Heart and head catheter work needs X-ray pictures from two directions at once, so that one injection of contrast medium serves both. A hospital needs a biplane C-arm angiography system: two C-shaped arms, each with an X-ray tube and an image intensifier, a patient table, and supports for the monitors. Staff work at the table's long side and must reach the patient's head quickly.

The system stands in a dry, cleaned indoor room and runs all day in short moves. Generators, coolers and the control cabinet are in another room. On power failure nothing may sink or swing, yet staff must be able to draw the patient out by hand. A moving head that touches someone must stop the drives. Each range below applies with the other units clear.

| Item | Target or limit |
|---|---|
| Volume | 60 systems a year |
| Table load | 250 kg patient, 100 kg resuscitation, 40 kg accessories |
| Mass, all units | 2,300 kg at most |
| Ceiling | strut channels for M10 at 2,910 mm, laid to our drawing |
| First view | ±115° round the patient, ±40° to head and foot, 20°/s round the patient |
| First view moved aside | 600 mm or more |
| Second view | 105° round the patient, ±40° to head and foot; parks 2,200 mm away |
| Image field | 200 mm or more across |
| Intensifier travel | 250 mm or more |
| Beam centre to tube head | 330 mm free or more |
| Tabletop | 860 mm high or lower for boarding, 280 mm lift |
| Table movement | 1,100 mm along, ±150 mm across, ±100° turn |
| Patient reach past beam centre | 650 mm or more |
| Monitors | four 21-inch cathode-ray, 32 kg each at most |
| Accessory rail | 25 x 10 mm |
| Supply | 48 V drives, 24 V controls; 125 kV, 80 kW and two 75 kV cables per tube |

The designer's answer:

## Two arms round one point

Both beams must cross at one point, the isocentre. I set it 1,060 mm above the floor: with the tabletop at 908 the mattress top is at 948, which puts the heart near the beams.

The frontal C has a middle radius of 980. Its intensifier's hood reaches 1,212 from the isocentre at full stroke. The lateral arc must pass outside that, so its inner radius is 1,280, leaving 68. Above the arc come holder, bearing and carriage. The carriage plate's top is at 2,825, which leaves 85 under the ceiling for leads.

| Choice | Taken | Weighed against it | Why it loses |
|---|---|---|---|
| First view | floor column beyond the head end | second ceiling carriage | on shared rails neither could park past the other |
| Second view | ceiling arc | second floor stand | it stands where the staff work |
| Orbit drive | toothed belt on the arc's back | gear rack | a rolled arc's radius varies; a belt follows it, a rack's mesh does not |
| Table lift | guided mast and screw jack | scissor lift | the load lies 930 beyond a 630 base, so the rear pivots must hold down 3.83 x 930/630 = 5.7 kN |

The floor limits rotation. Upside down, the frontal hood would need 1,212 under a 1,060 isocentre, so rotation stops at ±130°. The lateral tube's bracket clears the floor by 52 with its beam vertical, and by 44 when 7° short of that.

## One swivel, used six times

Stand, arm rotation, arc swivel, table and both monitor supports use the same crossed-roller bearing, 115 x 240 x 28. The table loads it hardest. With the top fully out, 390 kg acts 1,245 from the axis: 3.83 kN x 1.245 m = 4.77 kN m. The equivalent load is 2 x 4.77/0.1775 + 0.44 x 3.83 = 55 kN, against 135 kN static.

The three driven swivels share a 92-tooth ring gear and an 18-tooth pinion, module 3.

## What each axis needs and gets

The frontal C weighs 39 kg (5,800 mm² x 2.47 m) with its centre 0.74 m out: 29 kg m. Roughly across that, tube and collimator outweigh intensifier and camera by 18 kg m. Together they make about 36 kg m, or 350 N m, in the worst attitude of either rotation or orbit. The drives' remaining torque is for carrier, steel strips, holder and friction. The lateral arc, 54 kg at 1.0 m, needs about 470 N m at its range's end.

| Axis | Needs | Rated | Speed |
|---|---|---|---|
| Arm rotation | 350 N m | 555 N m | 25°/s |
| Frontal orbit | 350 N m | 650 N m | 18°/s |
| Lateral orbit | 470 N m | 870 N m | 10°/s |
| Stand and arc swivels | friction and acceleration | 390 N m | 8 and 10°/s |
| Ceiling travel | friction and acceleration | 510 N | 150 mm/s |
| Intensifier slides | 26 kg: 255 N, plus mounts | 1,300 N | 90 mm/s |
| Table lift | 3.8 kN load, about 3.3 kN own weight | 8 kN | 40 mm/s |

Rotation takes 555 x 0.436 = 242 W of its motor's 300 W. Every motor has a spring-applied brake to hold the arms and lift without current; the brakes' torques are still to be worked out and specified.

## Arcs that carry their own track

Both arcs are one hollow aluminium section, 180 wide and 100 deep, with a groove in each side. Rollers on two cheeks grip the groove's outer lip between hard steel strips; eccentric bushes take up the play. The frontal C can lie on its side, so it also has hard strips under its face rollers. The lateral arc stays upright and needs none.

The belt wraps a 36-tooth wheel by 200°, so 20 teeth share the pull.

## Leads that bend and do not twist

Arm rotation turns 260°. Straight leads through the bearing would take that as twist. Instead they lie 4.45 loose turns round a drum that turns with the arm, and return through its tube. The coil's mean radius moves between 74 and 63. Over the lateral swivel, leads and oil hoses lie in a flat loop on a tray.

## A table that is stiff when locked and free without power

Four upright rails guide the lift, with the jack under the overhang. The moment left to the guides is 3.83 kN x (1.245 − 0.230) m = 3.9 kN m. Four blocks at each of two levels, 105 apart, take 9.2 kN each, against 49.4 kN static. Blocks and rails lie in milled slots with foils beside them, so flanks carry this load and not screw friction.

Two magnetic brakes of 400 N hold each float. They grip under current and release without it, so the patient can be drawn out. In a power failure a 24 V battery of 7 Ah in the control cabinet, not in the model yet, is to feed them until someone presses the release. Four brakes of 12 W draw 2 A, so it lasts 3.5 hours at most; I count on two. A sprung pin locks the table's turn every 5°.

## Touch and stop

Each intensifier's front ring yields 12 mm on springs, and a switch opens after 1 mm. Each collimator carries a contact pad. These and the stop buttons form one chain. When it opens, the drives lose power and the brakes fall in.

Nothing senses a foot under the lateral tube. The controller must therefore hold that arc to 2°/s over the last 35° before its beam is vertical, where less than about 130 is left under the tube. The bracket's lowest corner, 1,016 from the isocentre, then moves at 35 mm/s, against 177 at full speed. While the tube is that low, the controller must also hold the arc's swivel to 2°/s and the ceiling travel to 35 mm/s.

The frontal C comes as low. The belt clamp at its lower end clears the floor by 44 with the beam vertical, and by 20 when tilted about 14° from that. Arm rotation swings it there at up to 450 mm/s. Creeping would miss the first view's 20°/s, so contact pads must guard the flanks of this end and of the tube.

## Making sixty a year

This volume pays for extrusion dies, simple moulds and patterns, but not pressing or die-casting tools. Both arcs share one die, and all ceiling rails another.

| Pieces | Material | Process |
|---|---|---|
| Arcs, ceiling rails | aluminium 6063-T6 | extruded; arcs rolled |
| Frames, column, table | steel S235, S355 | laser-cut, sawn, bent, welded; seats milled afterwards |
| Ring gears, pinions | 42CrMo4 | hobbed, hardened, ground |
| Holder cheeks | aluminium A356 | sand-cast; one pattern serves both sides |
| Races | spring steel | hard strip, rolled |
| Carrier sides, flanges, tube saddles | aluminium 6061-T6 | laser-cut, drilled |
| Round covers | aluminium 3003 | spun |
| Holder covers, column cap, pedestal lid | ABS | thermoformed |
| Sockets, control housings | PA12 | powder-printed |

Tubes, 23 cm intensifiers, collimators, cameras, carbon-fibre top, bearings, guides, belts, motors and monitors are bought.

## Assembly and service

1. Weld the frames and mill their seats.
2. Anchor the stand's floor plate. Fit the column and the frontal arm, then the drum from the column's open back.
3. Mount the frontal intensifier and tube.
4. Hang the arc's ceiling rails and run in the carriage with its arc.
5. Mount the lateral intensifier and tube. Shims under the tubes and wide holes in the collimators centre the beams.
6. Build the table upward, hang the monitors, pull the cables and close the covers.

The column's back, the carrier's hatch and the pedestal covers come off for service.

## Check against the brief

| Target | Verdict |
|---|---|
| 60 a year | processes chosen for it; hours per system to be worked out; not costed |
| 390 kg on table | lift guides and bearing met by calculation; missed at the cross guides, which are short of margin: larger ones to be worked out, then tested. The four M12 floor anchors are to be worked out too, with the top turned across the base |
| 2,300 kg | to be weighed; 2,011 kg is a comparable system's mass, not this one's |
| Ceiling 2,910 | height met: rail blocks and monitor mount end at 2,910, with holes for M10; the strut channels' loads to be worked out for their drawing |
| First view | met: ±130°, +55/−45°, 25°/s |
| Moved aside 600 | met: 35° at 1,223 radius gives 736. This opens the way to the patient's head in 35/8 = 4.4 s plus ramps; to be tried with staff |
| Second view | tilt to head and foot met with a level beam, missed with a steep one; the rest met: 120°, +55/−45°, parks at 2,500. To the buyer: may the first view take the steep ones? Else the arc needs a further axis |
| Field 200 | met at the intensifier: 230; missed at the isocentre: 230 x 750/921 = 187 at most, as the intensifier's window lies 21 behind its front ring. To the buyer: must 200 hold there? Both arms then need larger and heavier intensifiers, at least 200 x 921/750 = 246 on the frontal C and 200 x 961/750 = 256 on the lateral arc, and the 68 between the arms must be worked out anew |
| Intensifier travel 250 | met: 300 |
| Tube-side room 330 | met: 377 to the contact pad |
| Tabletop 860, lift 280 | met: 775 to 1,100 |
| Along, across, turn | met: 1,250, ±175, ±120° |
| Reach 650 | met: 770, with the table lowered 40 and intensifiers drawn back |
| Monitors, accessory rail, supplies | rail met: 25 x 10; supplies met: 48 V drives, 24 V controls, tubes for 125 kV and 80 kW with two 75 kV sockets each; four 21-inch monitors, the heaviest listed at 31.7 kg against 32, so to be weighed; the joint between the data monitors' shelf and its post to be load-tested |
| Power failure | arms and lift have brakes, the table's turn a pin; not shown until the brake torques are set. Missed at the floats, which hold only as long as their brakes' battery lasts: spring-applied brakes with a hand lever must replace these. All to be tested |
| Cleaned room, moves all day | not shown: finishes to be tested with the hospital's cleaning agents, life of leads, belts and guides to be worked out from its daily moves |
| Touch stop | missed at the heads' sides: only their fronts sense a touch. Contact pads must cover the sides too, and the lateral tube's bracket and the frontal C's lower end, which can both trap a foot; their thickness follows from the stopping distance and narrows the gap between the arms and the 44 and 20 over the floor, so the lateral arc must creep near the floor; the frontal C can't, as its view needs 20°/s |

Trade-offs I accept:

- The reach covers head, heart and belly, but not the groin.
- Each arm has its full range only with the other parked and the tabletop drawn back; the controller keeps them apart.

Still open:

- With the patient on the table's edge, the cross guides' static safety is estimated at only 1.3. This is the first load test. Resuscitation adds shocks, so larger guides must be worked out before it; they may raise the tabletop.
- The monitor supports have no sensors. They slip on friction screws if an arm meets them. A pushed monitor can strike someone, so position sensors on their joints must let the controller stop the arms first.
- Floats that run free without current need staff at the table during a power failure, once the brakes' battery is flat or its lead is broken. Brakes applied by springs and released by a hand lever must replace them.

## Blind flanks and thin cross guides

The model that follows has none of these changes yet. Side pads, cross guides, monitor sensors, float brakes, the motor brakes' torques, the table's floor anchors and the creep near the floor hold up its release; field and steep views wait for the buyer's answer.

design.py (build123d, millimetres) builds the pieces and their assembly, and ends with product, the parts list, where each made piece names the folder of its shop programs. Its other words: bodies: what moves as one, the first standing still; joins: how the copies of a body hold; joints: a tree, each at 0 in the pose drawn; stops: copies that meet at the end of a range; couples: gears, screws, belts and cables; followers: pushed along until they touch; springs: their two ends; cables: drawn only; order: each copy with the way it comes from, and how far; show: about six seconds of the product at work; stands: false if it is held, hung or bolted down; mounted: what a wall, door or bench holds; carries: the load of its use; yearly: how many are made in a year; spec: the ratings, loads, sizes and flows of such a product; drives: what moves each axis; tools: tool points with their payload; tolerances: datums, sizes and fits that matter, by piece. Part 1 of 6:

FILE: design.py
"""Biplane C-arm angiography system: floor stand, ceiling arc, patient table and two monitor supports."""
import math
from collections import defaultdict, namedtuple
from contextlib import contextmanager

from build123d import *


YEARLY = 60
ISOCENTRE, CEILING = 1060, 2910
PX, NX, PY, NY, UP, DOWN = (1, 0, 0), (-1, 0, 0), (0, 1, 0), (0, -1, 0), (0, 0, 1), (0, 0, -1)
SIDES = (1, -1)
PITCH = {3: 0.5, 4: 0.7, 5: 0.8, 6: 1, 8: 1.25, 10: 1.5, 12: 1.75, 16: 2}
CLEARANCE = {3: 3.4, 3.5: 3.9, 4: 4.5, 5: 5.5, 6: 6.6, 8: 9, 10: 11, 12: 13.5}
SKIN, SPUN, SHELL = 1.5, 2, 3  # walls of sheet covers, spun covers and plastic covers

ARM_ROTATION, FRONTAL_BEAM, FRONTAL_FACE = 43, 87, 360
ARC_SWIVEL, LATERAL_BEAM, LATERAL_FACE = 1, 41.5, 380

# Swivels: bolted crossed roller bearing 115 x 240 x 28, ring gear and pinion
RING_BORE, RING_OD, RING_WIDTH, RING_RACE, RING_INNER_PCD, RING_OUTER_PCD, RING_SINK = 115, 240, 28, 177.5, 139, 217, 8.6
MODULE, GEAR_TEETH, PINION_TEETH, GEAR_WIDTH, GEAR_BORE, BACKLASH = 3, 92, 18, 20, 190, 0.12
CENTRES = MODULE * (GEAR_TEETH + PINION_TEETH) / 2
HUB_D, HUB_WIDTH, SPACER_D, SPACER_LENGTH, PLATE = 165, 5, 236, 45, 20
RING_GAP = RING_WIDTH + HUB_WIDTH
FIT, RECESS, REGISTER, SPIGOT, FOOT_D = 0.04, 2, 3, 4, 230  # play of a pilot; depth of a milled seat; height of a rim, and of a spigot; foot of gear and spacer
CABLE_BORE, STOP_RADIUS = 105, 140

# Leads cross the arm rotation as a coil on a drum, and the arc swivel as a loop in a tray; heights are from a holder's bridge
LEAD_WAY, LEAD_WAY_AT, LEAD_TURN = 56, (-20, 0), 240
P_CLIP_D, P_CLIP_EYE, P_CLIP_SCREW, P_CLIP_LEGS = 12, 8, 13, 1.2
DRUM_D, DRUM_WALL, DRUM_LENGTH, DRUM_WAY, DRUM_FLANGE, DRUM_SHEET, DRUM_START, DRUM_END = 100, 2, 220, 40, 200, 3, 130, 215
COIL_R, COIL_START, COIL_END, COIL_TURNS, COIL_LEAD_IN = 66, 140, DRUM_END - P_CLIP_EYE, 4, 150
COIL_WRAP = 360 * COIL_TURNS + (ARM_ROTATION - LEAD_TURN) % 360
LOOM_D, LOOM_EYE, LOOM_BEND, LOOM_CLAMP, LOOM_CLAMP_HOLES = 35, 19, 64, (20, 80, 3), 64
DRIVER, DRIVER_TOE, DRIVER_BACK, DRIVER_REACH, DRIVER_TOP, DRIVER_ROOM = (44, 4), 7, 40, 60, 135, 90
LOOM_TRAY, LOOM_TRAY_SIDES, LOOM_TRAY_RIM, LOOM_TRAY_THICK, LOOM_TRAY_GAP, LOOM_TRAY_NOTCH = (-180, 330), (-176, 288), 45, 2, 12, -60

# Gear motors and what they carry
BOX_D, BOX_DEPTH, BOX_PCD, PILOT_D, MOTOR_D, MOTOR_REACH = 104, 66, 84, 62, 64, 250
SHAFT_D, KEY_WIDTH, KEY_TOP, SHOULDER, BOSS_D, BOSS_LENGTH, PINION_WIDTH = 20, 6, 12.8, 38, 40, 15, 19
BELT_PITCH, BELT_THICK, BELT_BACK, ORBIT_TEETH, ORBIT_BELT, TRAVEL_TEETH, TRAVEL_BELT = 10, 4.5, 2, 36, 50, 44, 25  # T10
ORBIT_WHEEL, TRAVEL_WHEEL = (teeth * BELT_PITCH / math.tau for teeth in (ORBIT_TEETH, TRAVEL_TEETH))
WHEEL_GAP, ORBIT_IDLER, ORBIT_SPREAD, TRAVEL_IDLER, TRAVEL_SPREAD = 5, 60, 84, 80, 108

# Track rollers, profile rails, dowels, buffers and brakes
ROLLER_D, ROLLER_REACH, GROOVE, BUSH_D, ECCENTRIC, FOLLOWER_D = 52.5, 26.9, 52.7, 20, 0.75, 19
Guide = namedtuple("Guide", "rail top sink d height width length steel holes")  # the rail's width, height, counterbore and screw; then the block's sizes
SIZE_20, SIZE_25 = Guide(20, 17.5, 8.5, 5, 30, 44, 92, 65.2, (50, 32)), Guide(23, 22, 9, 6, 40, 48, 104.6, 78.6, (50, 35))
GUIDE_PITCH, GUIDE_SEAT, DOWEL_D, DOWEL_LENGTH = 60, 1.5, 6, 20
BLOCK_ROOM, RAIL_ROOM = 0.3, 0.15  # a milled slot is so much wider than the guide block or rail that lies in it
BUFFER_D, BUFFER_HEIGHT, BRAKE_HEIGHT, BRAKE_LIFT = 30, 20, 24, 1
BRAKE_HALF, SHOE_PINS, BRAKE_STRIP = 75, 50, 440
ROLLER_STOP = (ROLLER_D + BUFFER_D) / 2
BOARD_SIZE, BOARD_HOLES, BOARD_THICK, BOARD_GAP = (120, 90), (110, 80), 1.6, 25

# Arcs: one extruded section, as (outward, across) from its middle radius
ARC_HALF, ARC_BACK, ARC_CROWN, GROOVE_FLOOR, GROOVE_MIDDLE = 90, 45, -55, 68, -9
TRACK_THICK, TRACK_WIDTH, TRACK_AT, GLUE_LINE, FLANGE = 2, 25, 77, 0.05, 15
FACE_RACE, FACE_RACE_SEAT = 14, 14.6  # widths of the strip under the C's face rollers, and of its milled seat
GROOVE_IN, GROOVE_OUT = (GROOVE_MIDDLE - side * (GROOVE / 2 + TRACK_THICK) for side in SIDES)
ARC_SIDE = [(-54.5, 20), (-53, 40), (-51, 58), (-48.5, 75), (-45, ARC_HALF), (GROOVE_IN, ARC_HALF), (GROOVE_IN, GROOVE_FLOOR), (GROOVE_OUT, GROOVE_FLOOR), (GROOVE_OUT, ARC_HALF), (ARC_BACK, ARC_HALF)]
ARC_SECTION = [(ARC_CROWN, 0), *[(u, -z) for u, z in ARC_SIDE], *ARC_SIDE[::-1]]
ARC_CHAMBER = [(-46, -36), (-24, -40), (-12, -62), (38, -62), (38, 62), (-12, 62), (-24, 40), (-46, 36)]

# X-ray tube: its axis lies 30 behind the focus
TUBE_AXIS, TUBE_D, TUBE_LENGTH, TUBE_FOOT, SADDLE_AT, SADDLE_WIDTH, CUP_R = 780, 150, 410, 135, 75, 20, 128
HORN_AT, HORN_TIP, PLUG_WINDOW, SHIM = 28, 112, 116, 1.5
HORN_LEAN = math.degrees(math.asin((TUBE_FOOT + PLATE) / TUBE_AXIS))
LATERAL_CUP, ANODE_CUP, CATHODE_CUP = 320, 330, 220
COLLIMATOR_TIP = 395
COLLIMATOR_COVER = [(48, 0), (68, 0), (68, 113), (123, 188), (123, 245)]

# Each arc: middle radius, its ends as angles from the beam, its holder's angle, and from there the angles of the rollers in its grooves and on its back
Arc = namedtuple("Arc", "radius start end holder rollers backs")
FRONTAL = Arc(980, 24, 180 - HORN_LEAN, 190, (-12, -7, 7, 12), (-12, -7, 7, 12))
LATERAL = Arc(1335, -11, 135.5, 90, (-9, -5, 5, 9), (-9, 9))
CHEEK_AT, CHEEK_POCKET, BRIDGE_LENGTH, FRONTAL_BRIDGE, LATERAL_BRIDGE = 95, 6, 250, 1235, 1647
FRONTAL_COVER, LATERAL_COVER, COVER_PAD, COVER_DRAFT, SEAM = 130, 150, 12, 3, 0.5
BRACKET_DEPTH, BRACKET_WALL, BRACKET_TIP = 90, 8, -125

# Intensifier, from its face backward, and its slide
CAN_R, CAN_NECK, CAN_STEP, CAN_BACK, GUARD_R, GUARD_LENGTH, HOOD_BOX, HOOD_TOP, HOOD_HALF = 148, 133, 335, 450, 154, 92, 610, 760, 99
CAN = [(50, 0), (CAN_NECK, 0), (CAN_NECK, CAN_BACK - CAN_STEP - 6), (CAN_R, CAN_BACK - CAN_STEP), (CAN_R, CAN_BACK - 52)]
GUARD_LAP, GUARD_TRAVEL, GUARD_PINS, GUARD_SLOT = CAN_R + SPUN + 1, 12, 84, 7.4
GRID_BACK, SWITCH_FACE, SWITCH_AT, SWITCH_TURN, GUARD_WAY = 8, 24, 136, 8, 121
GUARD_SPRING, GUARD_FREE, GUARD_COILS = (10, 0.9, 40), 52, 12  # diameter, wire and fitted length; free length
GUARD = [(130, 0), (GUARD_R, 0), (GUARD_R, 18), (GUARD_R - 2.5, 25), (GUARD_R, 32), (GUARD_R, 48), (GUARD_LAP, 56), (GUARD_LAP, GUARD_LENGTH)]
STROKE, FRONTAL_NEAREST, LATERAL_NEAREST, BLOCK_AT = 300, 150, 190, 530
SADDLE_FACE, BED_FACE, BED_THICK, SCREW_AXIS, SLIDE_GAUGE, SLIDE_RAIL, LUG, MOTOR_LUG_AT = 163, 193, 12, 237, 50, 410, 15, 345
CARRIER_EDGE, CARRIER_WALL = 168, 8
CARRIER_INSIDE = ARC_HALF - CARRIER_WALL

# Floor stand
PIVOT, FLOOR_PLATE_R, FOOT_R = (-1125, 480), 410, 365
FOOT_UNDER = PLATE + GEAR_WIDTH + RING_GAP
FOOT_TOP, FOOT_WALL = FOOT_UNDER + PLATE, 70
COLUMN_FRONT, COLUMN_BACK, COLUMN_HEEL, COLUMN_KNEE, COLUMN_HEM, COLUMN_TOP, COLUMN_HALF = -1255, -1610, -1445, 690, 170, 1230, 173
COLUMN_PLATE = -(FRONTAL_BRIDGE + SPACER_LENGTH + GEAR_WIDTH + RING_GAP)
COLUMN_MIDDLE, CAP_UNDER, CAP_HEIGHT = (COLUMN_FRONT + COLUMN_BACK) / 2, COLUMN_TOP + 1, 27

# Ceiling rails: the section as (outward from the inner face, up from the underside)
RAIL_UNDER, RAIL_HEIGHT, RAIL_WIDTH, RAIL_GROOVE, CLAMP_PITCH = 2790, 95, 70, 36, 640
GROOVE_DEPTH, GUIDE_SLOT, SLOT_HALF, SLOT_DEPTH = 24, 40, FOLLOWER_D / 2 + 0.15, 8  # one rail's slot guides a carriage; its rollers float 2 each way in their grooves
RAIL_GAP = 54  # the groove as extruded, +-0.5: each roller runs on one flange and clears the other
RAIL_TREAD = RAIL_GROOVE - GROOVE / 2
RAIL_SECTION = [(0, 0), (GUIDE_SLOT - SLOT_HALF, 0), (GUIDE_SLOT - SLOT_HALF, SLOT_DEPTH), (GUIDE_SLOT + SLOT_HALF, SLOT_DEPTH), (GUIDE_SLOT + SLOT_HALF, 0),
                (RAIL_WIDTH, 0), (RAIL_WIDTH, 62), (67, 62), (67, 68), (RAIL_WIDTH, 68), (RAIL_WIDTH, RAIL_HEIGHT), (0, RAIL_HEIGHT),
                (0, RAIL_TREAD + RAIL_GAP), (GROOVE_DEPTH, RAIL_TREAD + RAIL_GAP), (GROOVE_DEPTH, RAIL_TREAD), (0, RAIL_TREAD)]
RAIL_CHAMBER = [(34, 14), (60, 14), (60, 78), (34, 78)]
ARC_RAIL, ARC_RAIL_END, ARC_GAUGE, TRAVEL = 4250, 970, 330, (-2500, 400)
CARRIAGE_HALF, CARRIAGE_ROLLERS, PAN_UNDER = 360, (-310, -200, 200, 310), 2718
CARRIAGE_UNDER = ISOCENTRE + LATERAL_BRIDGE + SPACER_LENGTH + GEAR_WIDTH + RING_GAP
CARRIAGE_EDGE = ARC_GAUGE - 5 - PLATE

# Table, from the pedestal's axis
TABLE_AT, PEDESTAL, PEDESTAL_HEM, PEDESTAL_TOP, LID_HEIGHT = 1295, (315, 165), 35, 533, 23
LIFT, FLOAT_ALONG, FLOAT_ACROSS, TABLE_SWIVEL = (-133, 192), (-825, 425), 175, 120
BASE_TOP = PLATE - RECESS + RING_GAP + PLATE
MAST, MAST_TOP, LIFT_RAIL, LIFT_GAUGE, LIFT_BLOCKS, JACK_AT, NUT_SHELF = (200, 100, 8), 615, 540, 64, (265, 370), -230, 340
LOCK_AT, LOCK_STEP, LOCK_PIN, LOCK_DEPTH, LOCK_STROKE = 145, 5, 8, 10, 12
DECK, DECK_HALF, DECK_TOP, DECK_HEM, CROSS_RAILS, CROSS_RAIL, STRIP_AT = (-535, 660), 225, 758, 688, (-490, -400, -65, 270), 446, 60
TRACKS, TRACK_CHANNEL, TRACK_BACK, TRACK_UNDER = (-600, 1080), (69, 32, 8), 213, 800
TRACK_MIDDLE = TRACK_UNDER + TRACK_CHANNEL[0] / 2
FLOAT_RAIL, FLOAT_GAUGE, TOP_BLOCKS, TOP_SADDLE, TOP_SADDLE_HALF = 1690, 140, (275, 370, 620), (225, 670), 205
TOP_SADDLE_UNDER = TRACK_UNDER + SIZE_20.height - 2 * GUIDE_SEAT
KEEL_UNDER, KEEL_HALF = TOP_SADDLE_UNDER + PLATE, 185
FRAME, FRAME_INSIDE, FRAME_HALF, FRAME_UNDER, FRAME_TOP = (95, 1265), 248, 268, 828, 892
TABLETOP, TABLETOP_HALF, TABLETOP_THICK, MATTRESS_END, MATTRESS_THICK = (-1240, 855), 240, 16, 600, 40
SIDE_RAIL, SIDE_RAIL_AT, SIDE_RAIL_HEIGHT = (25, 10), 290, 842  # European accessory rail 25 x 10
MODULE_DEPTH, MODULE_HEIGHT, MODULE_LONG, MODULE_SHORT = 115, 66, 346, 78
FLOOR_BOX, FLOOR_BOX_AT, PLINTH = (445, 290, 400), (2172, 40), 85
FOOTSWITCH, FOOTSWITCH_AT, PEDAL_PITCH = (365, 145), (1272, -288), 115

# Monitor supports
BOOM_PIVOT, BOOM_LENGTH, BOOM_HEADING, BOOM_UNDER, BOOM, BOOM_TAIL, BOOM_SWING = (1695, -390), 1060, 116.5, 2440, (200, 80, 5), 215, (-150, 5)
MOUNT, MOUNT_UNDER = (300, 360), 2765
TRAY_TOP, TRAY_FRONT, XRAY_MONITOR, XRAY_PITCH, XRAY_TILT = 1392, -250, (480, 460, 400), 510, 5
READOUT, READOUT_AT, READOUT_TILT, WINDOW_PITCH = (885, 90, 172), (-10, -250, 1976), 10, 164
MONITOR_PIVOT, MONITOR_RAIL, MONITOR_RAIL_START, MONITOR_GAUGE, MONITOR_TRAVEL, MONITOR_SWING = (1960, 640), 2350, 400, 170, (-45, 1850), (-167.7, 167.7)
TROLLEY_ROLLERS, COUNTER_ROLLERS, CABLE_RAIL = (-130, 130), (0,), 1500
DROP_ARM, DROP_HEADING, DROP_SLOPE, DROP_LENGTH, DROP_CUFF = (180, 120, 5), 107, 32, 410, 35
LINK, LINK_ALONG, LINK_LENGTH, LINK_MITRES = (30, 50, 4), 308, 405, (58, 30)
POST_D, POST_TOP, BEAM_AT, BEAM, BEAM_TOP = 50, 2580, (335, -35), (660, 330, 78), 1378
SLEEVE, SLEEVE_TOP, POST_UNDER, POST_PINS, POST_HOLES = (60, 60, 4.5), 2090, 1730, (1810, 1960), range(1760, 2261, 50)
DATA_MONITOR, DATA_PITCH = (475, 500, 445), 495
CABLE_RAILS = [(1560, 1150, 90), (2290, 1420, -90)]
DUCT, DUCT_AT, CEILING_OUTLET, OUTLET_PLATE, HOSE_D, MONITOR_HOSE, SOCKET_LIP = (400, 1230, 210), (2510, -285), (-1130, 2100), 10, 70, 90, 5


# ---------------------------------------------------------------- sketches and features

CUT, ON_BASE, HANGING = Mode.SUBTRACT, (Align.CENTER, Align.CENTER, Align.MIN), (Align.CENTER, Align.CENTER, Align.MAX)
Bolts = namedtuple("Bolts", "kind d length places")  # places: the faces under the heads, z out of the work


def polar(radius, angle):
    return radius * math.cos(math.radians(angle)), radius * math.sin(math.radians(angle))


def grid(length, width, x=0, y=0):
    return [(x + i * length / 2, y + j * width / 2) for i, j in ((-1, -1), (1, -1), (1, 1), (-1, 1))]


def rounded(points, radius):
    return [(*p, radius) for p in points]


def facing(way, points):
    return [Plane(p, z_dir=way).location for p in points]


def level(z, points, way=UP):
    return facing(way, [(x, y, z) for x, y in points])


def circle_of(pcd, count, start=0):
    return [polar(pcd / 2, start + k * 360 / count) for k in range(count)]


def radially(radius, z, angles):
    return [Rot(0, 0, a) * Pos(radius, 0, z) * Rot(0, 90, 0) for a in angles]


def moved(bolts, *frames):
    return bolts._replace(places=[frame * p for frame in frames for p in bolts.places])


def corners(points):
    """Each corner of a closed outline, with the ways to its two neighbours and its radius."""
    flat = [Vector(*p[:2]) for p in points]
    return [(p, (flat[k - 1] - p).normalized(), (flat[(k + 1) % len(flat)] - p).normalized(), sum(points[k][2:])) for k, p in enumerate(flat)]


def outline(points):
    """A face through (x, y) corners; a third number rounds that corner."""
    ends, edges = [], []
    for p, back, on, radius in corners(points):
        half = math.radians(back.get_angle(on)) / 2
        ends.append((p + back * (radius / math.tan(half)), p + on * (radius / math.tan(half))))
        if radius:
            edges.append(Edge.make_three_point_arc(ends[-1][0], p + (back + on).normalized() * (radius / math.sin(half) - radius), ends[-1][1]))
    edges += [Edge.make_line(ends[k - 1][1], ends[k][0]) for k in range(len(ends)) if (ends[k - 1][1] - ends[k][0]).length > 1e-6]
    face = Face(Wire(edges))
    return face if face.normal_at().Z > 0 else -face


def inset(points, by):
    """A counter-clockwise outline, moved inward."""
    out = []
    for p, back, on, radius in corners(points):
        convex = math.copysign(1, on.cross(back).Z)
        q = p + (on - back).rotate(Axis.Z, 90) * (by / (1 - on.dot(back)))
        out.append((q.X, q.Y, radius and radius - convex * by))
    return out


def folded(path, thick, radius):
    """The section of a bent sheet: one face follows the path, the metal lies to its left, radius is the inner one."""
    near = [(p.X, p.Y, radius + thick * (on.cross(back).Z > 0)) for p, back, on, _ in corners(path)[1:-1]]
    near = [path[0], *near, path[-1]]
    far = inset(near, thick)
    for k, way in ((0, Vector(*path[1]) - Vector(*path[0])), (-1, Vector(*path[-1]) - Vector(*path[-2]))):
        far[k] = (path[k][0] - thick * way.normalized().Y, path[k][1] + thick * way.normalized().X)
    return near + far[::-1]


def prism(points, start, end, along="z", mode=Mode.ADD):
    """Extrudes an outline: (x, y) along z, (y, z) along x, or (x, z) along y."""
    plane, way = {"z": (Plane.XY.offset(start), UP), "x": (Plane.YZ.offset(start), PX), "y": (Plane.XZ.offset(-start), PY)}[along]
    extrude(plane * outline(points), end - start, dir=way, mode=mode)


def turned(points, mode=Mode.ADD):
    """Revolves an outline of (radius, z)."""
    revolve(Plane.XZ * outline(points), Axis.Z, mode=mode)


def block(x0, x1, y0, y1, z0, z1, mode=Mode.ADD):
    with Locations(((x0 + x1) / 2, (y0 + y1) / 2, (z0 + z1) / 2)):
        Box(abs(x1 - x0), abs(y1 - y0), abs(z1 - z0), mode=mode)


def rod(d, start, end, mode=Mode.ADD):
    way = Vector(end) - Vector(start)
    with Locations(*facing(way, [start])):
        Cylinder(d / 2, way.length, align=ON_BASE, mode=mode)


def disc(d, z0, z1, at=(0, 0), mode=Mode.ADD):
    rod(d, (*at, z0), (*at, z1), mode)


def box_tube(section, start, end, along="z"):
    """A hollow section of (width, height, wall), with corners of twice the wall."""
    outer = rounded(grid(*section[:2]), 2 * section[2])
    prism(outer, start, end, along)
    prism(inset(outer, section[2]), start, end, along, CUT)


def tray(length, width, height, thick):
    """A sheet on z = 0 with four edges folded up, relieved at the corners."""
    for span, other, along in ((length, width, "y"), (width, length, "x")):
        reach = other / 2 - 3 * thick
        prism(folded([(-span / 2, height), (-span / 2, 0), (span / 2, 0), (span / 2, height)], thick, 1.5 * thick), -reach, reach, along)


def drafted(points, height, edge, wall=0, below=0):
    """The outside of a formed cover, or with a wall the room inside it; below carries it on past the rim."""
    with BuildPart() as form:
        rim = inset(points, wall - below * math.tan(math.radians(COVER_DRAFT)))
        extrude(Plane.XY.offset(-below) * outline(rim), height - wall + below, taper=COVER_DRAFT)
        fillet(form.edges().group_by(Axis.Z)[-1], edge - wall)
    return form.part


def bore(places, d, depth):
    with Locations(*places):
        Cylinder(d / 2, depth, align=HANGING, mode=CUT)


def clear(*sets):
    """Clearance holes."""
    for bolts in sets:
        bore([p * Pos(0, 0, 0.5) for p in bolts.places], CLEARANCE[bolts.d], bolts.length + 0.5)


def counterbore(bolts, d, depth):
    bore([p * Pos(0, 0, depth) for p in bolts.places], d, depth)


def countersink(bolts):
    clear(bolts)
    with Locations(*bolts.places):
        Cone(0, SUNK_HEAD / 2, SUNK_HEAD / 2, align=HANGING, mode=CUT)


def tap(*sets):
    """Threads two pitches past the screws' tips, drilled three pitches further; pilot holes for tapping screws."""
    for bolts in sets:
        if bolts.kind == "Tapping screw":
            bore(bolts.places, 0.8 * bolts.d, bolts.length + 2)
            continue
        pitch = PITCH[bolts.d]
        core, thread = round(bolts.d - pitch + 0.01, 1) / 2, bolts.length + 2 * pitch
        section = [(0, 0), (0, -thread - 3 * pitch - 0.6 * core), (core, -thread - 3 * pitch), (core, -thread), (bolts.d / 2, -thread), (bolts.d / 2, 0)]
        with Locations(*bolts.places):
            add(Solid.revolve(Plane.XZ * outline(section), 360, Axis.Z), mode=CUT)


def involute(teeth):
    """The outline of a spur gear, with a tooth on +x."""
    pitch, pressure = MODULE * teeth / 2, math.radians(20)
    base, root, tip = pitch * math.cos(pressure), pitch - 1.25 * MODULE, pitch + MODULE

    def half(r):
        roll = math.acos(min(base / r, 1))
        return math.degrees((math.pi * MODULE / 2 - BACKLASH) / (2 * pitch) + math.tan(pressure) - pressure - math.tan(roll) + roll)

    foot, edges = max(base, root), []
    for k in range(teeth):
        middle = k * 360 / teeth
        for side in SIDES:
            edges.append(Edge.make_three_point_arc(*[polar(r, middle + side * half(r)) for r in (foot, (2 * pitch + foot + tip) / 4, tip)]))
            if foot > root:
                edges.append(Edge.make_line(*[polar(r, middle + side * half(foot)) for r in (root, foot)]))
        edges.append(Edge.make_line(polar(tip, middle - half(tip)), polar(tip, middle + half(tip))))
        edges.append(Edge.make_line(polar(root, middle + half(foot)), polar(root, middle + 360 / teeth - half(foot))))
    return Face(Wire(edges))


# ---------------------------------------------------------------- standard parts

FLIP = Rot(180, 0, 0)
HEADS = {"Screw": {3: (5.5, 3), 4: (7, 4), 5: (8.5, 5), 6: (10, 6), 8: (13, 8), 10: (16, 10)},
         "Button screw": {4: (7.6, 2.2), 5: (9.5, 2.75), 6: (10.5, 3.3)}, "Tapping screw": {3.5: (6.6, 2.9)}}
SUNK_HEAD = 13.44  # ISO 10642 M6


def make_screw(kind, d, length):
    with BuildPart() as screw:
        shank = [(0, -length), (d / 2 - 0.12 * d, -length), (d / 2, 0.12 * d - length), (d / 2, 0)]
        if kind == "Sunk screw":
            shank[3:] = [(d / 2, (d - SUNK_HEAD) / 2), (SUNK_HEAD / 2, 0)]
        across, high = HEADS[kind][d] if kind in HEADS else (d, 0)
        crown = [(across / 2, 0.9 * high), (across / 2 - 0.1 * high, high)] if kind == "Screw" else [(across / 2, 0.2 * high), (0.4 * across, 0.65 * high), (0.22 * across, high)]
        turned(shank + ([(across / 2, 0), *crown] if high else []) + [(0, high)])
        prism(circle_of((0.9 if kind == "Screw" else 0.6) * d, 6), high - 0.45 * d, high, mode=CUT)
    return screw.part


def hexagon(flats):
    return circle_of(flats / math.cos(math.pi / 6), 6)


def make_nut():
    with BuildPart() as nut:
        prism(hexagon(8), 0, 4.7)
        disc(5, 0, 4.7, mode=CUT)
    return nut.part


def make_lock_nut():
    with BuildPart() as nut:
        prism(hexagon(13), 0, 6.8)
        disc(12, 6.8, 9.2)
        disc(8, 0, 9.2, mode=CUT)
    return nut.part


def make_dowel():
    r = DOWEL_D / 2
    with BuildPart() as dowel:
        turned([(0, 0), (r - 0.6, 0), (r, 0.6), (r, DOWEL_LENGTH - 0.6), (r - 0.6, DOWEL_LENGTH), (0, DOWEL_LENGTH)])
    return dowel.part


def dowel_holes(places, above=DOWEL_LENGTH):
    """Reamed holes for dowels that stand on their places."""
    bore([p * Pos(0, 0, DOWEL_LENGTH + above) for p in places], DOWEL_D, DOWEL_LENGTH + above + 1)
    with Locations(*[p * Pos(0, 0, -1) for p in places]):
        Cone(0, DOWEL_D / 2, 0.3 * DOWEL_D, align=HANGING, mode=CUT)


def make_insert():
    with BuildPart() as insert:
        turned(grid(0.5, 8, 2.25, -4))
    return insert.part


def blanking_plug(hole, wall):
    r = hole / 2
    with BuildPart() as plug:
        turned([(0, 0), (r - 1.2, 0), (r - 1.2, -wall - 3), (r - 0.4, -wall - 3), (r + 0.4, -wall), (r, -wall), (r, 0), (r + 1.5, 0), (r + 1.5, 1.5, 1), (0, 1.5)])
    return plug.part


CLIP_EYE = 15


def clip_bolt(wall):
    return Bolts("Button screw", 4, wall + 8, level(-wall, [(0, 0)], DOWN))


def make_cable_clip():
    """Grips a lead that runs along y."""
    with BuildPart() as clip:
        prism([(-5.5, 0), (5.5, 0), (5.5, CLIP_EYE + 5, 5), (-5.5, CLIP_EYE + 5, 5)], -5, 5, "y")
        rod(5.1, (0, -5, CLIP_EYE), (0, 5, CLIP_EYE), CUT)
        disc(4, 0, 10, mode=CUT)
    return clip.part


P_CLIP_BOLT = Bolts("Screw", 4, 8, level(P_CLIP_LEGS, [(P_CLIP_SCREW, 0)]))
LOOM_CLAMP_BOLTS = Bolts("Screw", 4, 8, level(LOOM_CLAMP[2], [(0, side * LOOM_CLAMP_HOLES / 2) for side in SIDES]))


def make_p_clip():
    """Grips leads that run along y. Band and lining are drawn as one"""
    with BuildPart() as clip:
        rod(2 * P_CLIP_EYE, (0, -5.5, P_CLIP_EYE), (0, 5.5, P_CLIP_EYE))
        prism([(1, -4.5), (P_CLIP_SCREW + 6, -4.5, 4), (P_CLIP_SCREW + 6, 4.5, 4), (1, 4.5)], 0, P_CLIP_LEGS)
        rod(P_CLIP_D, (0, -5.5, P_CLIP_EYE), (0, 5.5, P_CLIP_EYE), CUT)
        clear(P_CLIP_BOLT)
    return clip.part


def make_loom_clamp():
    """Grips a bundle that runs along x. Saddle and lining are drawn as one"""
    (width, length, foot), r = LOOM_CLAMP, LOOM_D / 2 + LOOM_CLAMP[2]
    with BuildPart() as clamp:
        prism(rounded(grid(width, length), 4), 0, foot)
        prism([(-r, 0), (r, 0), (r, LOOM_EYE + r, r - 1), (-r, LOOM_EYE + r, r - 1)], -width / 2, width / 2, "x")
        rod(LOOM_D, (-width / 2, 0, LOOM_EYE), (width / 2, 0, LOOM_EYE), CUT)
        clear(LOOM_CLAMP_BOLTS)
    return clamp.part


def make_standoff(d, length):
    """Male-female hexagon standoff on z = 0."""
    with BuildPart() as standoff:
        prism(circle_of(2.1 * d, 6), 0, length)
        disc(d, -2 * d, 0)
        disc(d, length - 2.4 * d, length, mode=CUT)
    return standoff.part


def panel_control(thread, head, length=30):
    """A control for a panel hole, with its head as (radius, height) above the panel."""
    with BuildPart() as control:
        turned([(0, -length), (thread / 2, -length), (thread / 2, 0), *head, (0, head[-1][1])])
    return control.part


def make_cable_gland():
    with BuildPart() as gland:
        add(panel_control(16, [(10, 0), (10, 4), (8, 4), (8, 14, 3)], 9))
        disc(8.2, -9, 14, mode=CUT)
    return gland.part


def make_footswitch_socket():
    return panel_control(16, [(11, 0), (11, 3), (9, 3), (9, 40, 3)], 18)


def make_panel_nut(thread):
    with BuildPart() as nut:
        prism(circle_of(thread + 8, 6), -4, 0)
        disc(thread, -4, 0, mode=CUT)
    return nut.part


def studs(d, places, length=None):
    return Bolts("Stud", d, length or 2 * d, places)


ROLLER_STUD = PLATE + 10


def make_track_roller():
    """Combined roller: the wheel takes the load, the small roller in its face the thrust. A spanner on its eccentric bush takes up the play,
    and a key in the stud's end holds the small roller square to the travel while the nut is drawn"""
    with BuildPart() as roller:
        turned([(0, -ROLLER_STUD), (7, -ROLLER_STUD), (8, 1 - ROLLER_STUD), (8, 6), (ROLLER_D / 2, 6, 1), (ROLLER_D / 2, 24, 1), (0, 24)])
        disc(BUSH_D - FIT, 1 - PLATE, 0, (ECCENTRIC, 0))
        prism(hexagon(30), 0, 4.5)
        rod(16, (0, -6, ROLLER_REACH - 8), (0, 6, ROLLER_REACH - 8))
        prism(hexagon(6), -ROLLER_STUD, 6 - ROLLER_STUD, mode=CUT)
    return roller.part


def bush_seats(rollers):
    return [p * Pos(ECCENTRIC, 0, 0) for p in rollers]


def make_roller_nut():
    with BuildPart() as nut:
        disc(30, 0, 2)
        prism(hexagon(24), 2, 8)
        disc(16, 0, 8, mode=CUT)
    return nut.part


def make_cam_follower():
    with BuildPart() as follower:
        turned([(0, -16), (3, -16), (4, -15), (4, 0), (7.5, 0), (7.5, 0.6), (FOLLOWER_D / 2, 0.6, 0.5), (FOLLOWER_D / 2, 11.6, 0.5), (0, 11.6)])
        prism(hexagon(4), 7.6, 11.6, mode=CUT)
    return follower.part


def make_buffer():
    with BuildPart() as buffer:
        turned([(0, -8), (4, -8), (4, 0), (BUFFER_D / 2, 0), (BUFFER_D / 2, BUFFER_HEIGHT, 1), (0, BUFFER_HEIGHT)])
    return buffer.part


def swing_stops(z, swing, at=0):
    """Where two fixed buffers end the swing of a third, which stands at an angle of at."""
    touch = 2 * math.degrees(math.asin(BUFFER_D / 2 / STOP_RADIUS))
    return level(z, [polar(STOP_RADIUS, at + swing[0] - touch), polar(STOP_RADIUS, at + swing[1] + touch)])


BRAKE_BOLTS = Bolts("Screw", 5, 30, level(BRAKE_HEIGHT - 6, [(-23, -20), (-23, 20)]))


def shoe_pins(play=0, mode=Mode.ADD):
    for side in SIDES:
        rod(5 + play, (-2, side * SHOE_PINS, 18), (-20, side * SHOE_PINS, 18), mode)
        rod(8 + play, (-20, side * SHOE_PINS, 18), (-23 - BRAKE_LIFT * bool(play), side * SHOE_PINS, 18), mode)


def make_magnet_brake():
    """Coil, return springs and guides of the shoe, which faces +x"""
    with BuildPart() as brake:
        block(-43, -4 - BRAKE_LIFT, -BRAKE_HALF, BRAKE_HALF, 0, BRAKE_HEIGHT)
        shoe_pins(0.06, CUT)
        clear(BRAKE_BOLTS)
        counterbore(BRAKE_BOLTS, 9.5, 6)
    return brake.part


def make_brake_shoe():
    """Steel poles: under current they cling to the steel at x = 0, and without it they lift clear"""
    with BuildPart() as shoe:
        block(-4, 0, -BRAKE_HALF, BRAKE_HALF, 10, BRAKE_HEIGHT)
        shoe_pins()
    return shoe.part


READ_HEAD_BOLTS = Bolts("Screw", 4, 12, level(5, [(0, -13), (0, 13)]))


def make_read_head():
    """Runs along x over its scale"""
    with BuildPart() as head:
        prism(rounded(grid(16, 36), 3), 0, 5)
        prism(rounded(grid(36, 14), 2), 0, 24.5)
        clear(READ_HEAD_BOLTS)
    return head.part


def magnetic_scale(stroke):
    with BuildPart() as tape:
        prism(grid(stroke + 50, 10), 0, 1.5)
    return tape.part


def guide_bolts(length, size=SIZE_20):
    count = int((length - 40) // GUIDE_PITCH) + 1
    return Bolts("Screw", size.d, {5: 16, 6: 20}[size.d], level(size.top - size.sink, [((k - (count - 1) / 2) * GUIDE_PITCH, 0) for k in range(count)]))


def block_bolts(grip, size=SIZE_20):
    return Bolts("Screw", size.d, {8: 16, 8.5: 16, 12: 20}[grip], level(size.height + grip, grid(*size.holes)))


def guide_section(size, play):
    half, waist = size.rail / 2 + play, size.top - 6.5
    side = [(half, 0), (half, waist - 3), (half - 2.7, waist - 1), (half - 2.7, waist + 1), (half, waist + 3), (half, size.top + play)]
    return side + [(-y, z) for y, z in side[::-1]]


def guide_rail(length, size=SIZE_20):
    with BuildPart() as rail:
        prism(guide_section(size, 0), -length / 2, length / 2, "x")
        clear(guide_bolts(length, size))
        counterbore(guide_bolts(length, size), 1.5 * size.d + 2, size.sink)
    return rail.part


def make_slide_rail():
    return guide_rail(SLIDE_RAIL)


def make_lift_rail():
    return guide_rail(LIFT_RAIL, SIZE_25)


def make_cross_rail():
    return guide_rail(CROSS_RAIL)


def make_float_rail():
    return guide_rail(FLOAT_RAIL)


def guide_block(size):
    with BuildPart() as carriage:
        prism(grid(size.steel, size.width), 0.23 * size.rail, size.height)
        prism(grid(size.length, size.width - 2), 0.23 * size.rail, size.height - 2)
        prism(guide_section(size, 0.05), -size.length / 2, size.length / 2, "x", CUT)
        bore(level(size.height, grid(*size.holes)), size.d, 10)
    return carriage.part


def make_guide_block():
    return guide_block(SIZE_20)


def make_lift_block():
    return guide_block(SIZE_25)


# ---------------------------------------------------------------- swivels and their drives

def outer_bolts(length, count=12):
    return Bolts("Screw", 8, length, level(RING_WIDTH - RING_SINK, circle_of(RING_OUTER_PCD, count, 15)))


def inner_bolts(count=12):
    return Bolts("Screw", 8, 45, level(RING_GAP + PLATE, circle_of(RING_INNER_PCD, count, 15)))


def race(play):
    """The row of crossed rollers, drawn as a ridge of the inner ring"""
    r, middle = RING_RACE / 2 + play, RING_WIDTH / 2
    return [(r, 0), (r, middle - 8), (r + 8, middle), (r, middle + 8), (r, RING_WIDTH)]


def make_bearing_outer_ring():
    with BuildPart() as ring:
        turned([*race(0.03), (RING_OD / 2, RING_WIDTH, 1), (RING_OD / 2, 0, 1)])
        clear(outer_bolts(30))
        counterbore(outer_bolts(30), 14, RING_SINK)
    return ring.part


def make_bearing_inner_ring():
    with BuildPart() as ring:
        turned([*race(-0.03), (RING_BORE / 2, RING_WIDTH, 1), (RING_BORE / 2, 0, 1)])
        bore(inner_bolts().places, 8, RING_GAP + PLATE)
    return ring.part


def chamfered(points):
    """An outline whose corners with a third number are broken by that much."""
    return [tuple(q)[:2] for p, back, on, size in corners(points) for q in ((p + back * size, p + on * size) if size else (p,))]


HUB_R, HUB_SPIGOT, SEAT_R, RIM_R, SPACER_SPIGOT = (HUB_D - FIT) / 2, (RING_BORE - FIT) / 2, (FOOT_D - FIT) / 2, (RING_OD + FIT) / 2, (GEAR_BORE - FIT) / 2
GEAR_TIP, RIM_OUTSIDE, SPACER_BORE, SPACER_TOP = MODULE * (GEAR_TEETH + 2) / 2, 127, 180, SPACER_LENGTH - RECESS
HUB = [(CABLE_BORE / 2, RING_WIDTH - SPIGOT, 1), (HUB_SPIGOT, RING_WIDTH - SPIGOT, 0.5), (HUB_SPIGOT, RING_WIDTH), (HUB_R, RING_WIDTH, 0.5), (HUB_R, RING_GAP + RECESS, 0.5), (CABLE_BORE / 2, RING_GAP + RECESS, 1)]
SPACER = [(SPACER_BORE / 2, -RECESS, 1), (SEAT_R, -RECESS, 0.5), (SEAT_R, REGISTER - RECESS), (SPACER_D / 2, REGISTER - RECESS, 0.5), (SPACER_D / 2, SPACER_TOP, 0.5),
          (SPACER_SPIGOT, SPACER_TOP), (SPACER_SPIGOT, SPACER_TOP + SPIGOT, 0.5), (SPACER_BORE / 2, SPACER_TOP + SPIGOT, 1)]


def gear_blank(stock=0):
    """Its foot stands in the plate's seat or on the spacer's spigot, and its rim centres the bearing; stock is left for grinding."""
    r, foot, rim, edge = GEAR_BORE / 2 - stock, REGISTER - RECESS, GEAR_WIDTH + REGISTER, 0.5 + 2 * stock
    return [(r, -RECESS - stock, edge), (SEAT_R + stock, -RECESS - stock, edge), (SEAT_R + stock, foot), (GEAR_TIP, foot, 1), (GEAR_TIP, GEAR_WIDTH, 1), (RIM_OUTSIDE, GEAR_WIDTH),
            (RIM_OUTSIDE, rim, 0.5), (RIM_R - stock, rim, 0.5 + stock), (RIM_R - stock, GEAR_WIDTH + stock), (r, GEAR_WIDTH + stock, edge)]


def make_swivel_hub():
    """Centres the plate on the inner ring, and keeps it off the outer one."""
    with BuildPart() as hub:
        turned(chamfered(HUB))
        clear(inner_bolts())
    return hub.part


def make_swivel_spacer():
    with BuildPart() as spacer:
        turned(chamfered(SPACER))
        clear(moved(outer_bolts(100), Pos(0, 0, SPACER_LENGTH)))
    return spacer.part


def make_gear_guard():
    """Closes the column cover's opening in front of the ring gear."""
    with BuildPart() as guard:
        disc(MODULE * (GEAR_TEETH + 2) - 2, 0, 8)
        disc(SPACER_D + 0.3, 0, 8, mode=CUT)
    return guard.part


def make_ring_gear():
    with BuildPart() as gear:
        extrude(involute(GEAR_TEETH), 2 * GEAR_WIDTH, both=True)
        turned([(r + 0.01 * (r > RIM_OUTSIDE), z) for r, z in chamfered(gear_blank())], Mode.INTERSECT)
        clear(moved(outer_bolts(55), Pos(0, 0, GEAR_WIDTH)))
    return gear.part


SET_SCREW = Bolts("Set screw", 6, 10, facing(NX, [(-BOSS_D / 2, 0, BOSS_LENGTH / 2)]))


def keyed_bore(z0, z1):
    """Bore 20 H7 with a DIN 6885 keyway, and the set screw's thread."""
    disc(SHAFT_D, z0, z1, mode=CUT)
    block(0, KEY_TOP, -KEY_WIDTH / 2, KEY_WIDTH / 2, z0, z1, CUT)
    bore(SET_SCREW.places, 6, 14)


def make_pinion():
    with BuildPart() as pinion:
        disc(BOSS_D, 0, BOSS_LENGTH)
        extrude(Plane.XY.offset(BOSS_LENGTH) * involute(PINION_TEETH), PINION_WIDTH, dir=UP)
        keyed_bore(0, BOSS_LENGTH + PINION_WIDTH)
    return pinion.part


def toothed_wheel(teeth, width):
    radius = teeth * BELT_PITCH / math.tau - BELT_BACK / 2
    with BuildPart() as wheel:
        disc(2 * radius, BOSS_LENGTH, BOSS_LENGTH + width)
        with PolarLocations(radius, teeth, 180 / teeth):
            Box(5.2, 6, 200, mode=CUT)
        disc(BOSS_D, 0, BOSS_LENGTH)
        keyed_bore(0, BOSS_LENGTH + width)
    return wheel.part


def make_orbit_wheel():
    return toothed_wheel(ORBIT_TEETH, ORBIT_BELT)


def make_travel_wheel():
    return toothed_wheel(TRAVEL_TEETH, TRAVEL_BELT)


FACE_BOLTS = Bolts("Screw", 6, 70, level(7 - BOX_DEPTH, circle_of(BOX_PCD, 4, 45), DOWN))  # a gear motor that stands on its shaft's side
BACK_BOLTS = Bolts("Screw", 6, 70, level(-7, circle_of(BOX_PCD, 4, 45)))  # one that stands on its back
CHEEK_BOLTS = Bolts("Screw", 6, 30, level(-BOX_DEPTH - PLATE, circle_of(BOX_PCD, 4, 45), DOWN))  # one that is screwed on from outside a holder's cheek
MOTOR_PLUG = (MOTOR_REACH + 10, 0, -BOX_DEPTH / 2)


def gear_motor(through=True):
    """Right-angle gearbox, servo motor, spring brake, encoder and plug; the output stands on z = 0."""
    axis = -BOX_DEPTH / 2
    with BuildPart() as motor:
        disc(BOX_D, -BOX_DEPTH, 0)
        turned(chamfered([(0, 0), ((PILOT_D - FIT) / 2, 0), ((PILOT_D - FIT) / 2, 3, 0.5), (0, 3)]))
        block(30, 72, -MOTOR_D / 2, MOTOR_D / 2, 1 - BOX_DEPTH, -1)
        for d, x0, x1 in ((MOTOR_D - 2, 72, 190), (54, 190, 193), (MOTOR_D - 2, 193, 225), (48, 225, MOTOR_REACH), (22, MOTOR_REACH, MOTOR_PLUG[0])):
            rod(d, (x0, 0, axis), (x1, 0, axis))
        disc(25.1, -50, 3, mode=CUT)
        if through:
            clear(FACE_BOLTS)
            counterbore(FACE_BOLTS, 11, 7)
        else:
            tap(CHEEK_BOLTS)
    return motor.part


def make_swivel_motor():
    return gear_motor()


def make_rotation_motor():
    return gear_motor()


def make_travel_motor():
    return gear_motor()


def make_orbit_motor():
    return gear_motor(through=False)


def output_shaft(shoulder, end):
    with BuildPart() as shaft:
        turned([(0, -50), (12.5, -50), (12.5, shoulder), (SHAFT_D / 2 - 0.01, shoulder), (SHAFT_D / 2 - 0.01, end - 1), (SHAFT_D / 2 - 1, end), (0, end)])
        block(0, KEY_TOP - 0.3, 0.01 - KEY_WIDTH / 2, KEY_WIDTH / 2 - 0.01, shoulder + 2, end - 2)
    return shaft.part


ORBIT_SHOULDER = CHEEK_AT - BOX_DEPTH - ORBIT_BELT / 2


def make_swivel_shaft():
    return output_shaft(SHOULDER, SHOULDER + BOSS_LENGTH + PINION_WIDTH)


def make_rotation_shaft():
    return make_swivel_shaft()


def make_travel_shaft():
    return make_swivel_shaft()


def make_orbit_shaft():
    return output_shaft(ORBIT_SHOULDER, ORBIT_SHOULDER + ORBIT_BELT + BOSS_LENGTH)


def slew_motor(turn):
    """A swivel's gear motor, seen from its bearing."""
    return Pos(CENTRES, 0, RING_GAP + PLATE) * Rot(0, 0, turn) * FLIP


def motor_seat(place):
    bore([place * FLIP], PILOT_D, PLATE)
    tap(moved(FACE_BOLTS, place))


def hub_seat(ring, count=12):
    """Milled seat, cable way and screw holes of the plate on a bearing's inner ring."""
    bore([ring * Pos(0, 0, RING_GAP + RECESS)], HUB_D, RECESS)
    bore([ring * Pos(0, 0, RING_GAP + PLATE)], CABLE_BORE, PLATE)
    clear(moved(inner_bolts(count), ring))


def ring_seat(ring, below, length, count=12, way=CABLE_BORE, way_at=(0, 0)):
    """Milled seat, cable way and threads of the plate whose face lies so far below a bearing's outer ring."""
    face, geared = [ring * Pos(0, 0, -below)], below > 0
    bore(face, FOOT_D if geared else RING_OD + FIT, RECESS)
    bore([face[0] * Pos(*way_at)], way if geared else GEAR_BORE, PLATE)
    tap(moved(outer_bolts(length + 5, count), ring))

def clamp_holes(places):
    """They hold the piece on the mill"""
    bore(places, CLEARANCE[6], PLATE)


BOARD_POSTS = studs(3, level(0, grid(*BOARD_HOLES)))
BOARD_STACKS, BOARD_TERMINAL, CONNECTOR = [Pos(0, 0, 0), Pos(0, -130, 0)], (BOARD_SIZE[0] / 2, 0, 6), Pos(-30, 150, 0)
CONNECTOR_BOLTS = Bolts("Button screw", 4, 10, level(5, [(-44, 0), (44, 0)]))
EARTH_BOLT, PANEL_EARTH, LUG_END = Bolts("Screw", 5, 8, level(1, [(0, 0)])), Pos(45, 150, 0) * Rot(0, 0, -90), (20, 0, 3)


def make_earth_lug():
    with BuildPart() as lug:
        prism(rounded(grid(18, 10, 4), 4), 0, 1)
        rod(6, (9, 0, 3), LUG_END)
        clear(EARTH_BOLT)
    return lug.part


def panel_seat(panel, stacks=2):
    """Threads for the servo boards, their supply connector and the frame's earth."""
    tap(moved(BOARD_POSTS, *[panel * p for p in BOARD_STACKS[:stacks]]), moved(CONNECTOR_BOLTS, panel * CONNECTOR), moved(EARTH_BOLT, panel * PANEL_EARTH))


def make_supply_connector():
    """The cabinet's cable plugs in at +y, the fused leads leave at -y"""
    with BuildPart() as connector:
        prism(rounded(grid(100, 36), 4), 0, 5)
        prism(rounded(grid(76, 36), 3), 5, 40)
        clear(CONNECTOR_BOLTS)
    return connector.part


def make_servo_board():
    """H-bridge and brake output for one axis"""
    with BuildPart() as board:
        prism(grid(*BOARD_SIZE), 0, BOARD_THICK)
        bore(level(BOARD_THICK, grid(*BOARD_HOLES)), 3.2, BOARD_THICK)
    return board.part


def socket_bolts(hose):
    return Bolts("Button screw", 5, 16, level(6, grid(hose - 2, hose - 2)[::2]))


def hose_socket(hose):
    """A clip draws its slit collar onto the hose."""
    with BuildPart() as socket:
        prism(rounded(grid(hose + 20, hose + 20), 8), 0, 6)
        disc(hose + 12, 6, 36)
        disc(hose + 0.4, 6, 36, mode=CUT)
        for size in ((hose + 14, 2), (2, hose + 14)):
            prism(grid(*size), 10, 36, mode=CUT)
        disc(hose - 2 * SOCKET_LIP, 0, 6, mode=CUT)
        clear(socket_bolts(hose))
    return socket.part


def hose_clip(hose):
    with BuildPart() as clip:
        disc(hose + 16, 24, 35)
        block(-hose / 2 - 11, 0, -9, 9, 24, 35)
        disc(hose + 12, 24, 35, mode=CUT)
    return clip.part


def make_hose_clip():
    return hose_clip(HOSE_D)


def make_monitor_hose_clip():
    return hose_clip(MONITOR_HOSE)


GROMMET, BOOM_HOSE, DROP_HOSE, DECK_LEAD = 6, 48, 40, 14  # a grommet's hole is 6 larger than its hose


def grommet(hose, wall, cuff=3):
    r, seat = hose / 2, (hose + GROMMET) / 2
    with BuildPart() as ring:
        turned([(r, -wall - 3), (seat - 1, -wall - 3), (seat + 1.5, -wall), (seat, -wall), (seat, 0), (seat + 3, 0), (seat + 3, cuff, 2), (r, cuff)])
    return ring.part


def make_port_grommet():
    return grommet(PORT_D, SHELL)


def make_sheet_grommet():
    return grommet(LOOP_D, SHELL)


def make_carrier_grommet():
    return grommet(LOOP_D, CARRIER_WALL)


def make_boom_grommet():
    return grommet(BOOM_HOSE, BOOM[2])


def make_drop_grommet():
    return grommet(DROP_HOSE, DROP_ARM[2], DROP_CUFF)


def make_deck_grommet():
    return grommet(DECK_LEAD, 8)


def socket_seat(place, depth, hose=HOSE_D, holes=clear):
    bore([place], hose - 2 * SOCKET_LIP, depth)
    holes(moved(socket_bolts(hose), place))


def make_hose_socket():
    return hose_socket(HOSE_D)


HANGER_BOLTS = Bolts("Button screw", 5, 16, level(6, [(-30, 0), (30, 0)]))


def make_hose_hanger():
    """The hose slides through its eye"""
    with BuildPart() as hanger:
        prism(rounded(grid(80, 50), 8), 0, 6)
        block(-6, 6, -20, 20, 6, HANGER_REACH)
        rod(HOSE_D + 24, (-6, 0, HANGER_REACH), (6, 0, HANGER_REACH))
        rod(HOSE_D + 6, (-6, 0, HANGER_REACH), (6, 0, HANGER_REACH), CUT)
        clear(HANGER_BOLTS)
    return hanger.part


def make_monitor_hose_socket():
    return hose_socket(MONITOR_HOSE)


# ---------------------------------------------------------------- arcs and holders; z is the orbit's axis, x the beam

END_HOLES = [(31, -72), (31, 72), (-36, -54), (-36, 54)]
END_DOWELS = level(-DOWEL_LENGTH / 2, [(-23, -58), (-23, 58)])


def arc_end(arc, angle):
    """An end face of the arc: x outward, z out of the face."""
    return Rot(0, 0, angle) * Pos(arc.radius, 0, 0) * Rot(90 if angle == arc.start else -90, 0, 0)


def end_bolts(grip=FLANGE):
    return Bolts("Screw", 8, grip + 20, level(grip, END_HOLES))


def end_dowels(arc):
    return [arc_end(arc, angle) * p for angle in (arc.start, arc.end) for p in END_DOWELS]


def short_of_ends(arc, length):
    margin = math.degrees(length / (arc.radius + ARC_BACK))
    return arc.start + margin, arc.end - margin


def belt_clamps(arc):
    """A clamp's x points along the belt, away from the arc's end."""
    return [p * Rot(0, 0, side * 90) for p, side in zip(radially(arc.radius + ARC_BACK, 0, short_of_ends(arc, 50)), SIDES)]


def track_places(arc):
    return [turn * Pos(0, 0, TRACK_AT) for turn in (Location(), Rot(0, 0, arc.start + arc.end) * FLIP)]


def track_bolts(arc):
    """They keep a track's ends from peeling"""
    return Bolts("Button screw", 4, 10, radially(arc.radius + ARC_BACK + GLUE_LINE + TRACK_THICK, 6, short_of_ends(arc, 12)))


def clamp_bolts(belt):
    return Bolts("Screw", 5, 16, level(8, grid(20, belt + 14) if belt == ORBIT_BELT else [(-28, 0), (-12, 0)]))


ARC_PLUG, ARC_PLUGS = 14, level(GROOVE_FLOOR, [polar(LATERAL.radius + 8, a) for a in (2, 90, 124)])
C_OUTLET = Rot(0, 0, FRONTAL.end - 3) * Pos(FRONTAL.radius + ARC_CROWN - 1, 0, 0) * Rot(0, -90, 0)


def swept(arc, section, mode=Mode.ADD):
    face = Plane.XZ.rotated((0, 0, arc.start)) * outline([(arc.radius + u, z) for u, z in section])
    revolve(face, Axis.Z, arc.end - arc.start, mode=mode)


def rolled_arc(arc):
    swept(arc, ARC_SECTION)
    swept(arc, ARC_CHAMBER, CUT)
    tap(moved(end_bolts(), arc_end(arc, arc.start), arc_end(arc, arc.end)), moved(clamp_bolts(ORBIT_BELT), *belt_clamps(arc)), moved(track_bolts(arc), *track_places(arc)))
    dowel_holes(end_dowels(arc))


def make_frontal_c():
    with BuildPart() as c:
        rolled_arc(FRONTAL)
        for side in SIDES:
            swept(FRONTAL, grid(FACE_RACE_SEAT, 2 * (TRACK_THICK + GLUE_LINE), GROOVE_MIDDLE, side * GROOVE_FLOOR), CUT)
        bore([C_OUTLET], 50, 14)  # the tube's cables leave here
    return c.part


def make_lateral_arc():
    with BuildPart() as arc:
        rolled_arc(LATERAL)
        bore(ARC_PLUGS, ARC_PLUG, 8)
    return arc.part


def make_arc_plug():
    return blanking_plug(ARC_PLUG, 6)


def arc_track(arc):
    with BuildPart() as track:
        swept(arc, grid(TRACK_THICK, TRACK_WIDTH, ARC_BACK + GLUE_LINE + TRACK_THICK / 2))
        clear(track_bolts(arc))
    return track.part


def make_frontal_track():
    return arc_track(FRONTAL)


def make_lateral_track():
    return arc_track(LATERAL)


def arc_race(arc):
    """Hard strip under the groove's outer lip. The rollers grip this lip between them and stay 2 clear of the inner wall, so the rolled groove's width is free"""
    with BuildPart() as strip:
        swept(arc, grid(TRACK_THICK, ARC_HALF - GROOVE_FLOOR, GROOVE_OUT - GLUE_LINE - TRACK_THICK / 2))
    return strip.part


def make_frontal_outer_race():
    return arc_race(FRONTAL)


def make_lateral_outer_race():
    return arc_race(LATERAL)


def make_frontal_face_race():
    """Hard strip, flush with the groove's floor. When the C lies on its side, its weight hangs on the face rollers"""
    with BuildPart() as strip:
        swept(FRONTAL, grid(FACE_RACE, TRACK_THICK, GROOVE_MIDDLE))
    return strip.part


def arc_belt(arc):
    """Lies teeth down on the arc's back. Drawn without its teeth, and unbroken under its loop"""
    start, end = short_of_ends(arc, 50)
    with BuildPart() as belt:
        swept(arc._replace(start=start, end=end), grid(BELT_THICK, ORBIT_BELT, ARC_BACK + BELT_THICK / 2))
    return belt.part


def make_frontal_belt():
    return arc_belt(FRONTAL)


def make_lateral_belt():
    return arc_belt(LATERAL)


def belt_loop(wheel, idler_d, idler, width):
    """The belt's back, from under one idler over the wheel at the origin to under the other."""
    centre, r = Vector(idler), (idler_d + BELT_BACK) / 2 + 0.02
    leave = math.degrees(math.atan2(centre.Y, centre.X) + math.acos((wheel + r) / centre.length))
    under = [centre + polar(r, a) for a in (leave + 180, 225, 270)]
    with BuildLine(mode=Mode.PRIVATE) as path:
        ThreePointArc(*under)
        Line(under[0], polar(wheel, leave))
        mirror(about=Plane.YZ)
        CenterArc((0, 0), wheel, leave, 180 - 2 * leave)
    extrude(Face(path.wire().offset_2d(BELT_BACK / 2 - 0.02)), width / 2, both=True)


def wheel_radius(arc):
    return arc.radius + ARC_BACK + WHEEL_GAP + ORBIT_WHEEL


def wheel_place(arc):
    """The orbit wheel's middle, y outward."""
    return Rot(0, 0, arc.holder - 90) * Pos(0, wheel_radius(arc), 0)


def idler_spot(arc):
    return ORBIT_SPREAD, math.sqrt((arc.radius + ARC_BACK + BELT_THICK + 0.1 + ORBIT_IDLER / 2) ** 2 - ORBIT_SPREAD ** 2) - wheel_radius(arc)


def idler_places(arc):
    x, y = idler_spot(arc)
    return [wheel_place(arc) * Pos(side * x, y, 0) for side in SIDES]


def idler_bolt(side):
    return Bolts("Screw", 8, 35, level(side * (CHEEK_AT + PLATE), [(0, 0)], (0, 0, side)))


def arc_loop(arc):
    """Wraps the wheel by 200 degrees"""
    with BuildPart() as loop:
        belt_loop(ORBIT_WHEEL, ORBIT_IDLER, idler_spot(arc), ORBIT_BELT)
        disc(2 * (arc.radius + ARC_BACK + BELT_THICK + 0.3), -ORBIT_BELT, ORBIT_BELT, (0, -wheel_radius(arc)), CUT)
    return loop.part


def make_frontal_belt_loop():
    return arc_loop(FRONTAL)


def make_lateral_belt_loop():
    return arc_loop(LATERAL)


def flanged_roller(d, belt, z):
    disc(d, z - belt / 2 - 2, z + belt / 2 + 2)
    for side in SIDES:
        disc(d + 2 * BELT_BACK, z + side * (belt / 2 + 0.2), z + side * (belt / 2 + 2))


def make_orbit_idler():
    """Its axle ties the two cheeks together"""
    with BuildPart() as idler:
        disc(20, -CHEEK_AT, CHEEK_AT)
        flanged_roller(ORBIT_IDLER, ORBIT_BELT, 0)
        tap(*map(idler_bolt, SIDES))
    return idler.part


def end_clamp(belt):
    """Its toothed jaws hold the belt's end, from x = 0 on, and the screw at its tail draws them back."""
    wide = belt == ORBIT_BELT
    with BuildPart() as clamp:
        prism(rounded(grid(76, belt + 28 * wide), 3), 0, 14)
        rod(10, (-44, 0, 7), (-38, 0, 7))
        block(0, 38, -belt / 2 - 0.2, belt / 2 + 0.2, 0, BELT_THICK - 0.2, CUT)
        clear(clamp_bolts(belt))
        counterbore(clamp_bolts(belt), 9.5, 6)
    return clamp.part


def make_belt_clamp():
    return end_clamp(ORBIT_BELT)


def make_travel_belt_clamp():
    return end_clamp(TRAVEL_BELT)
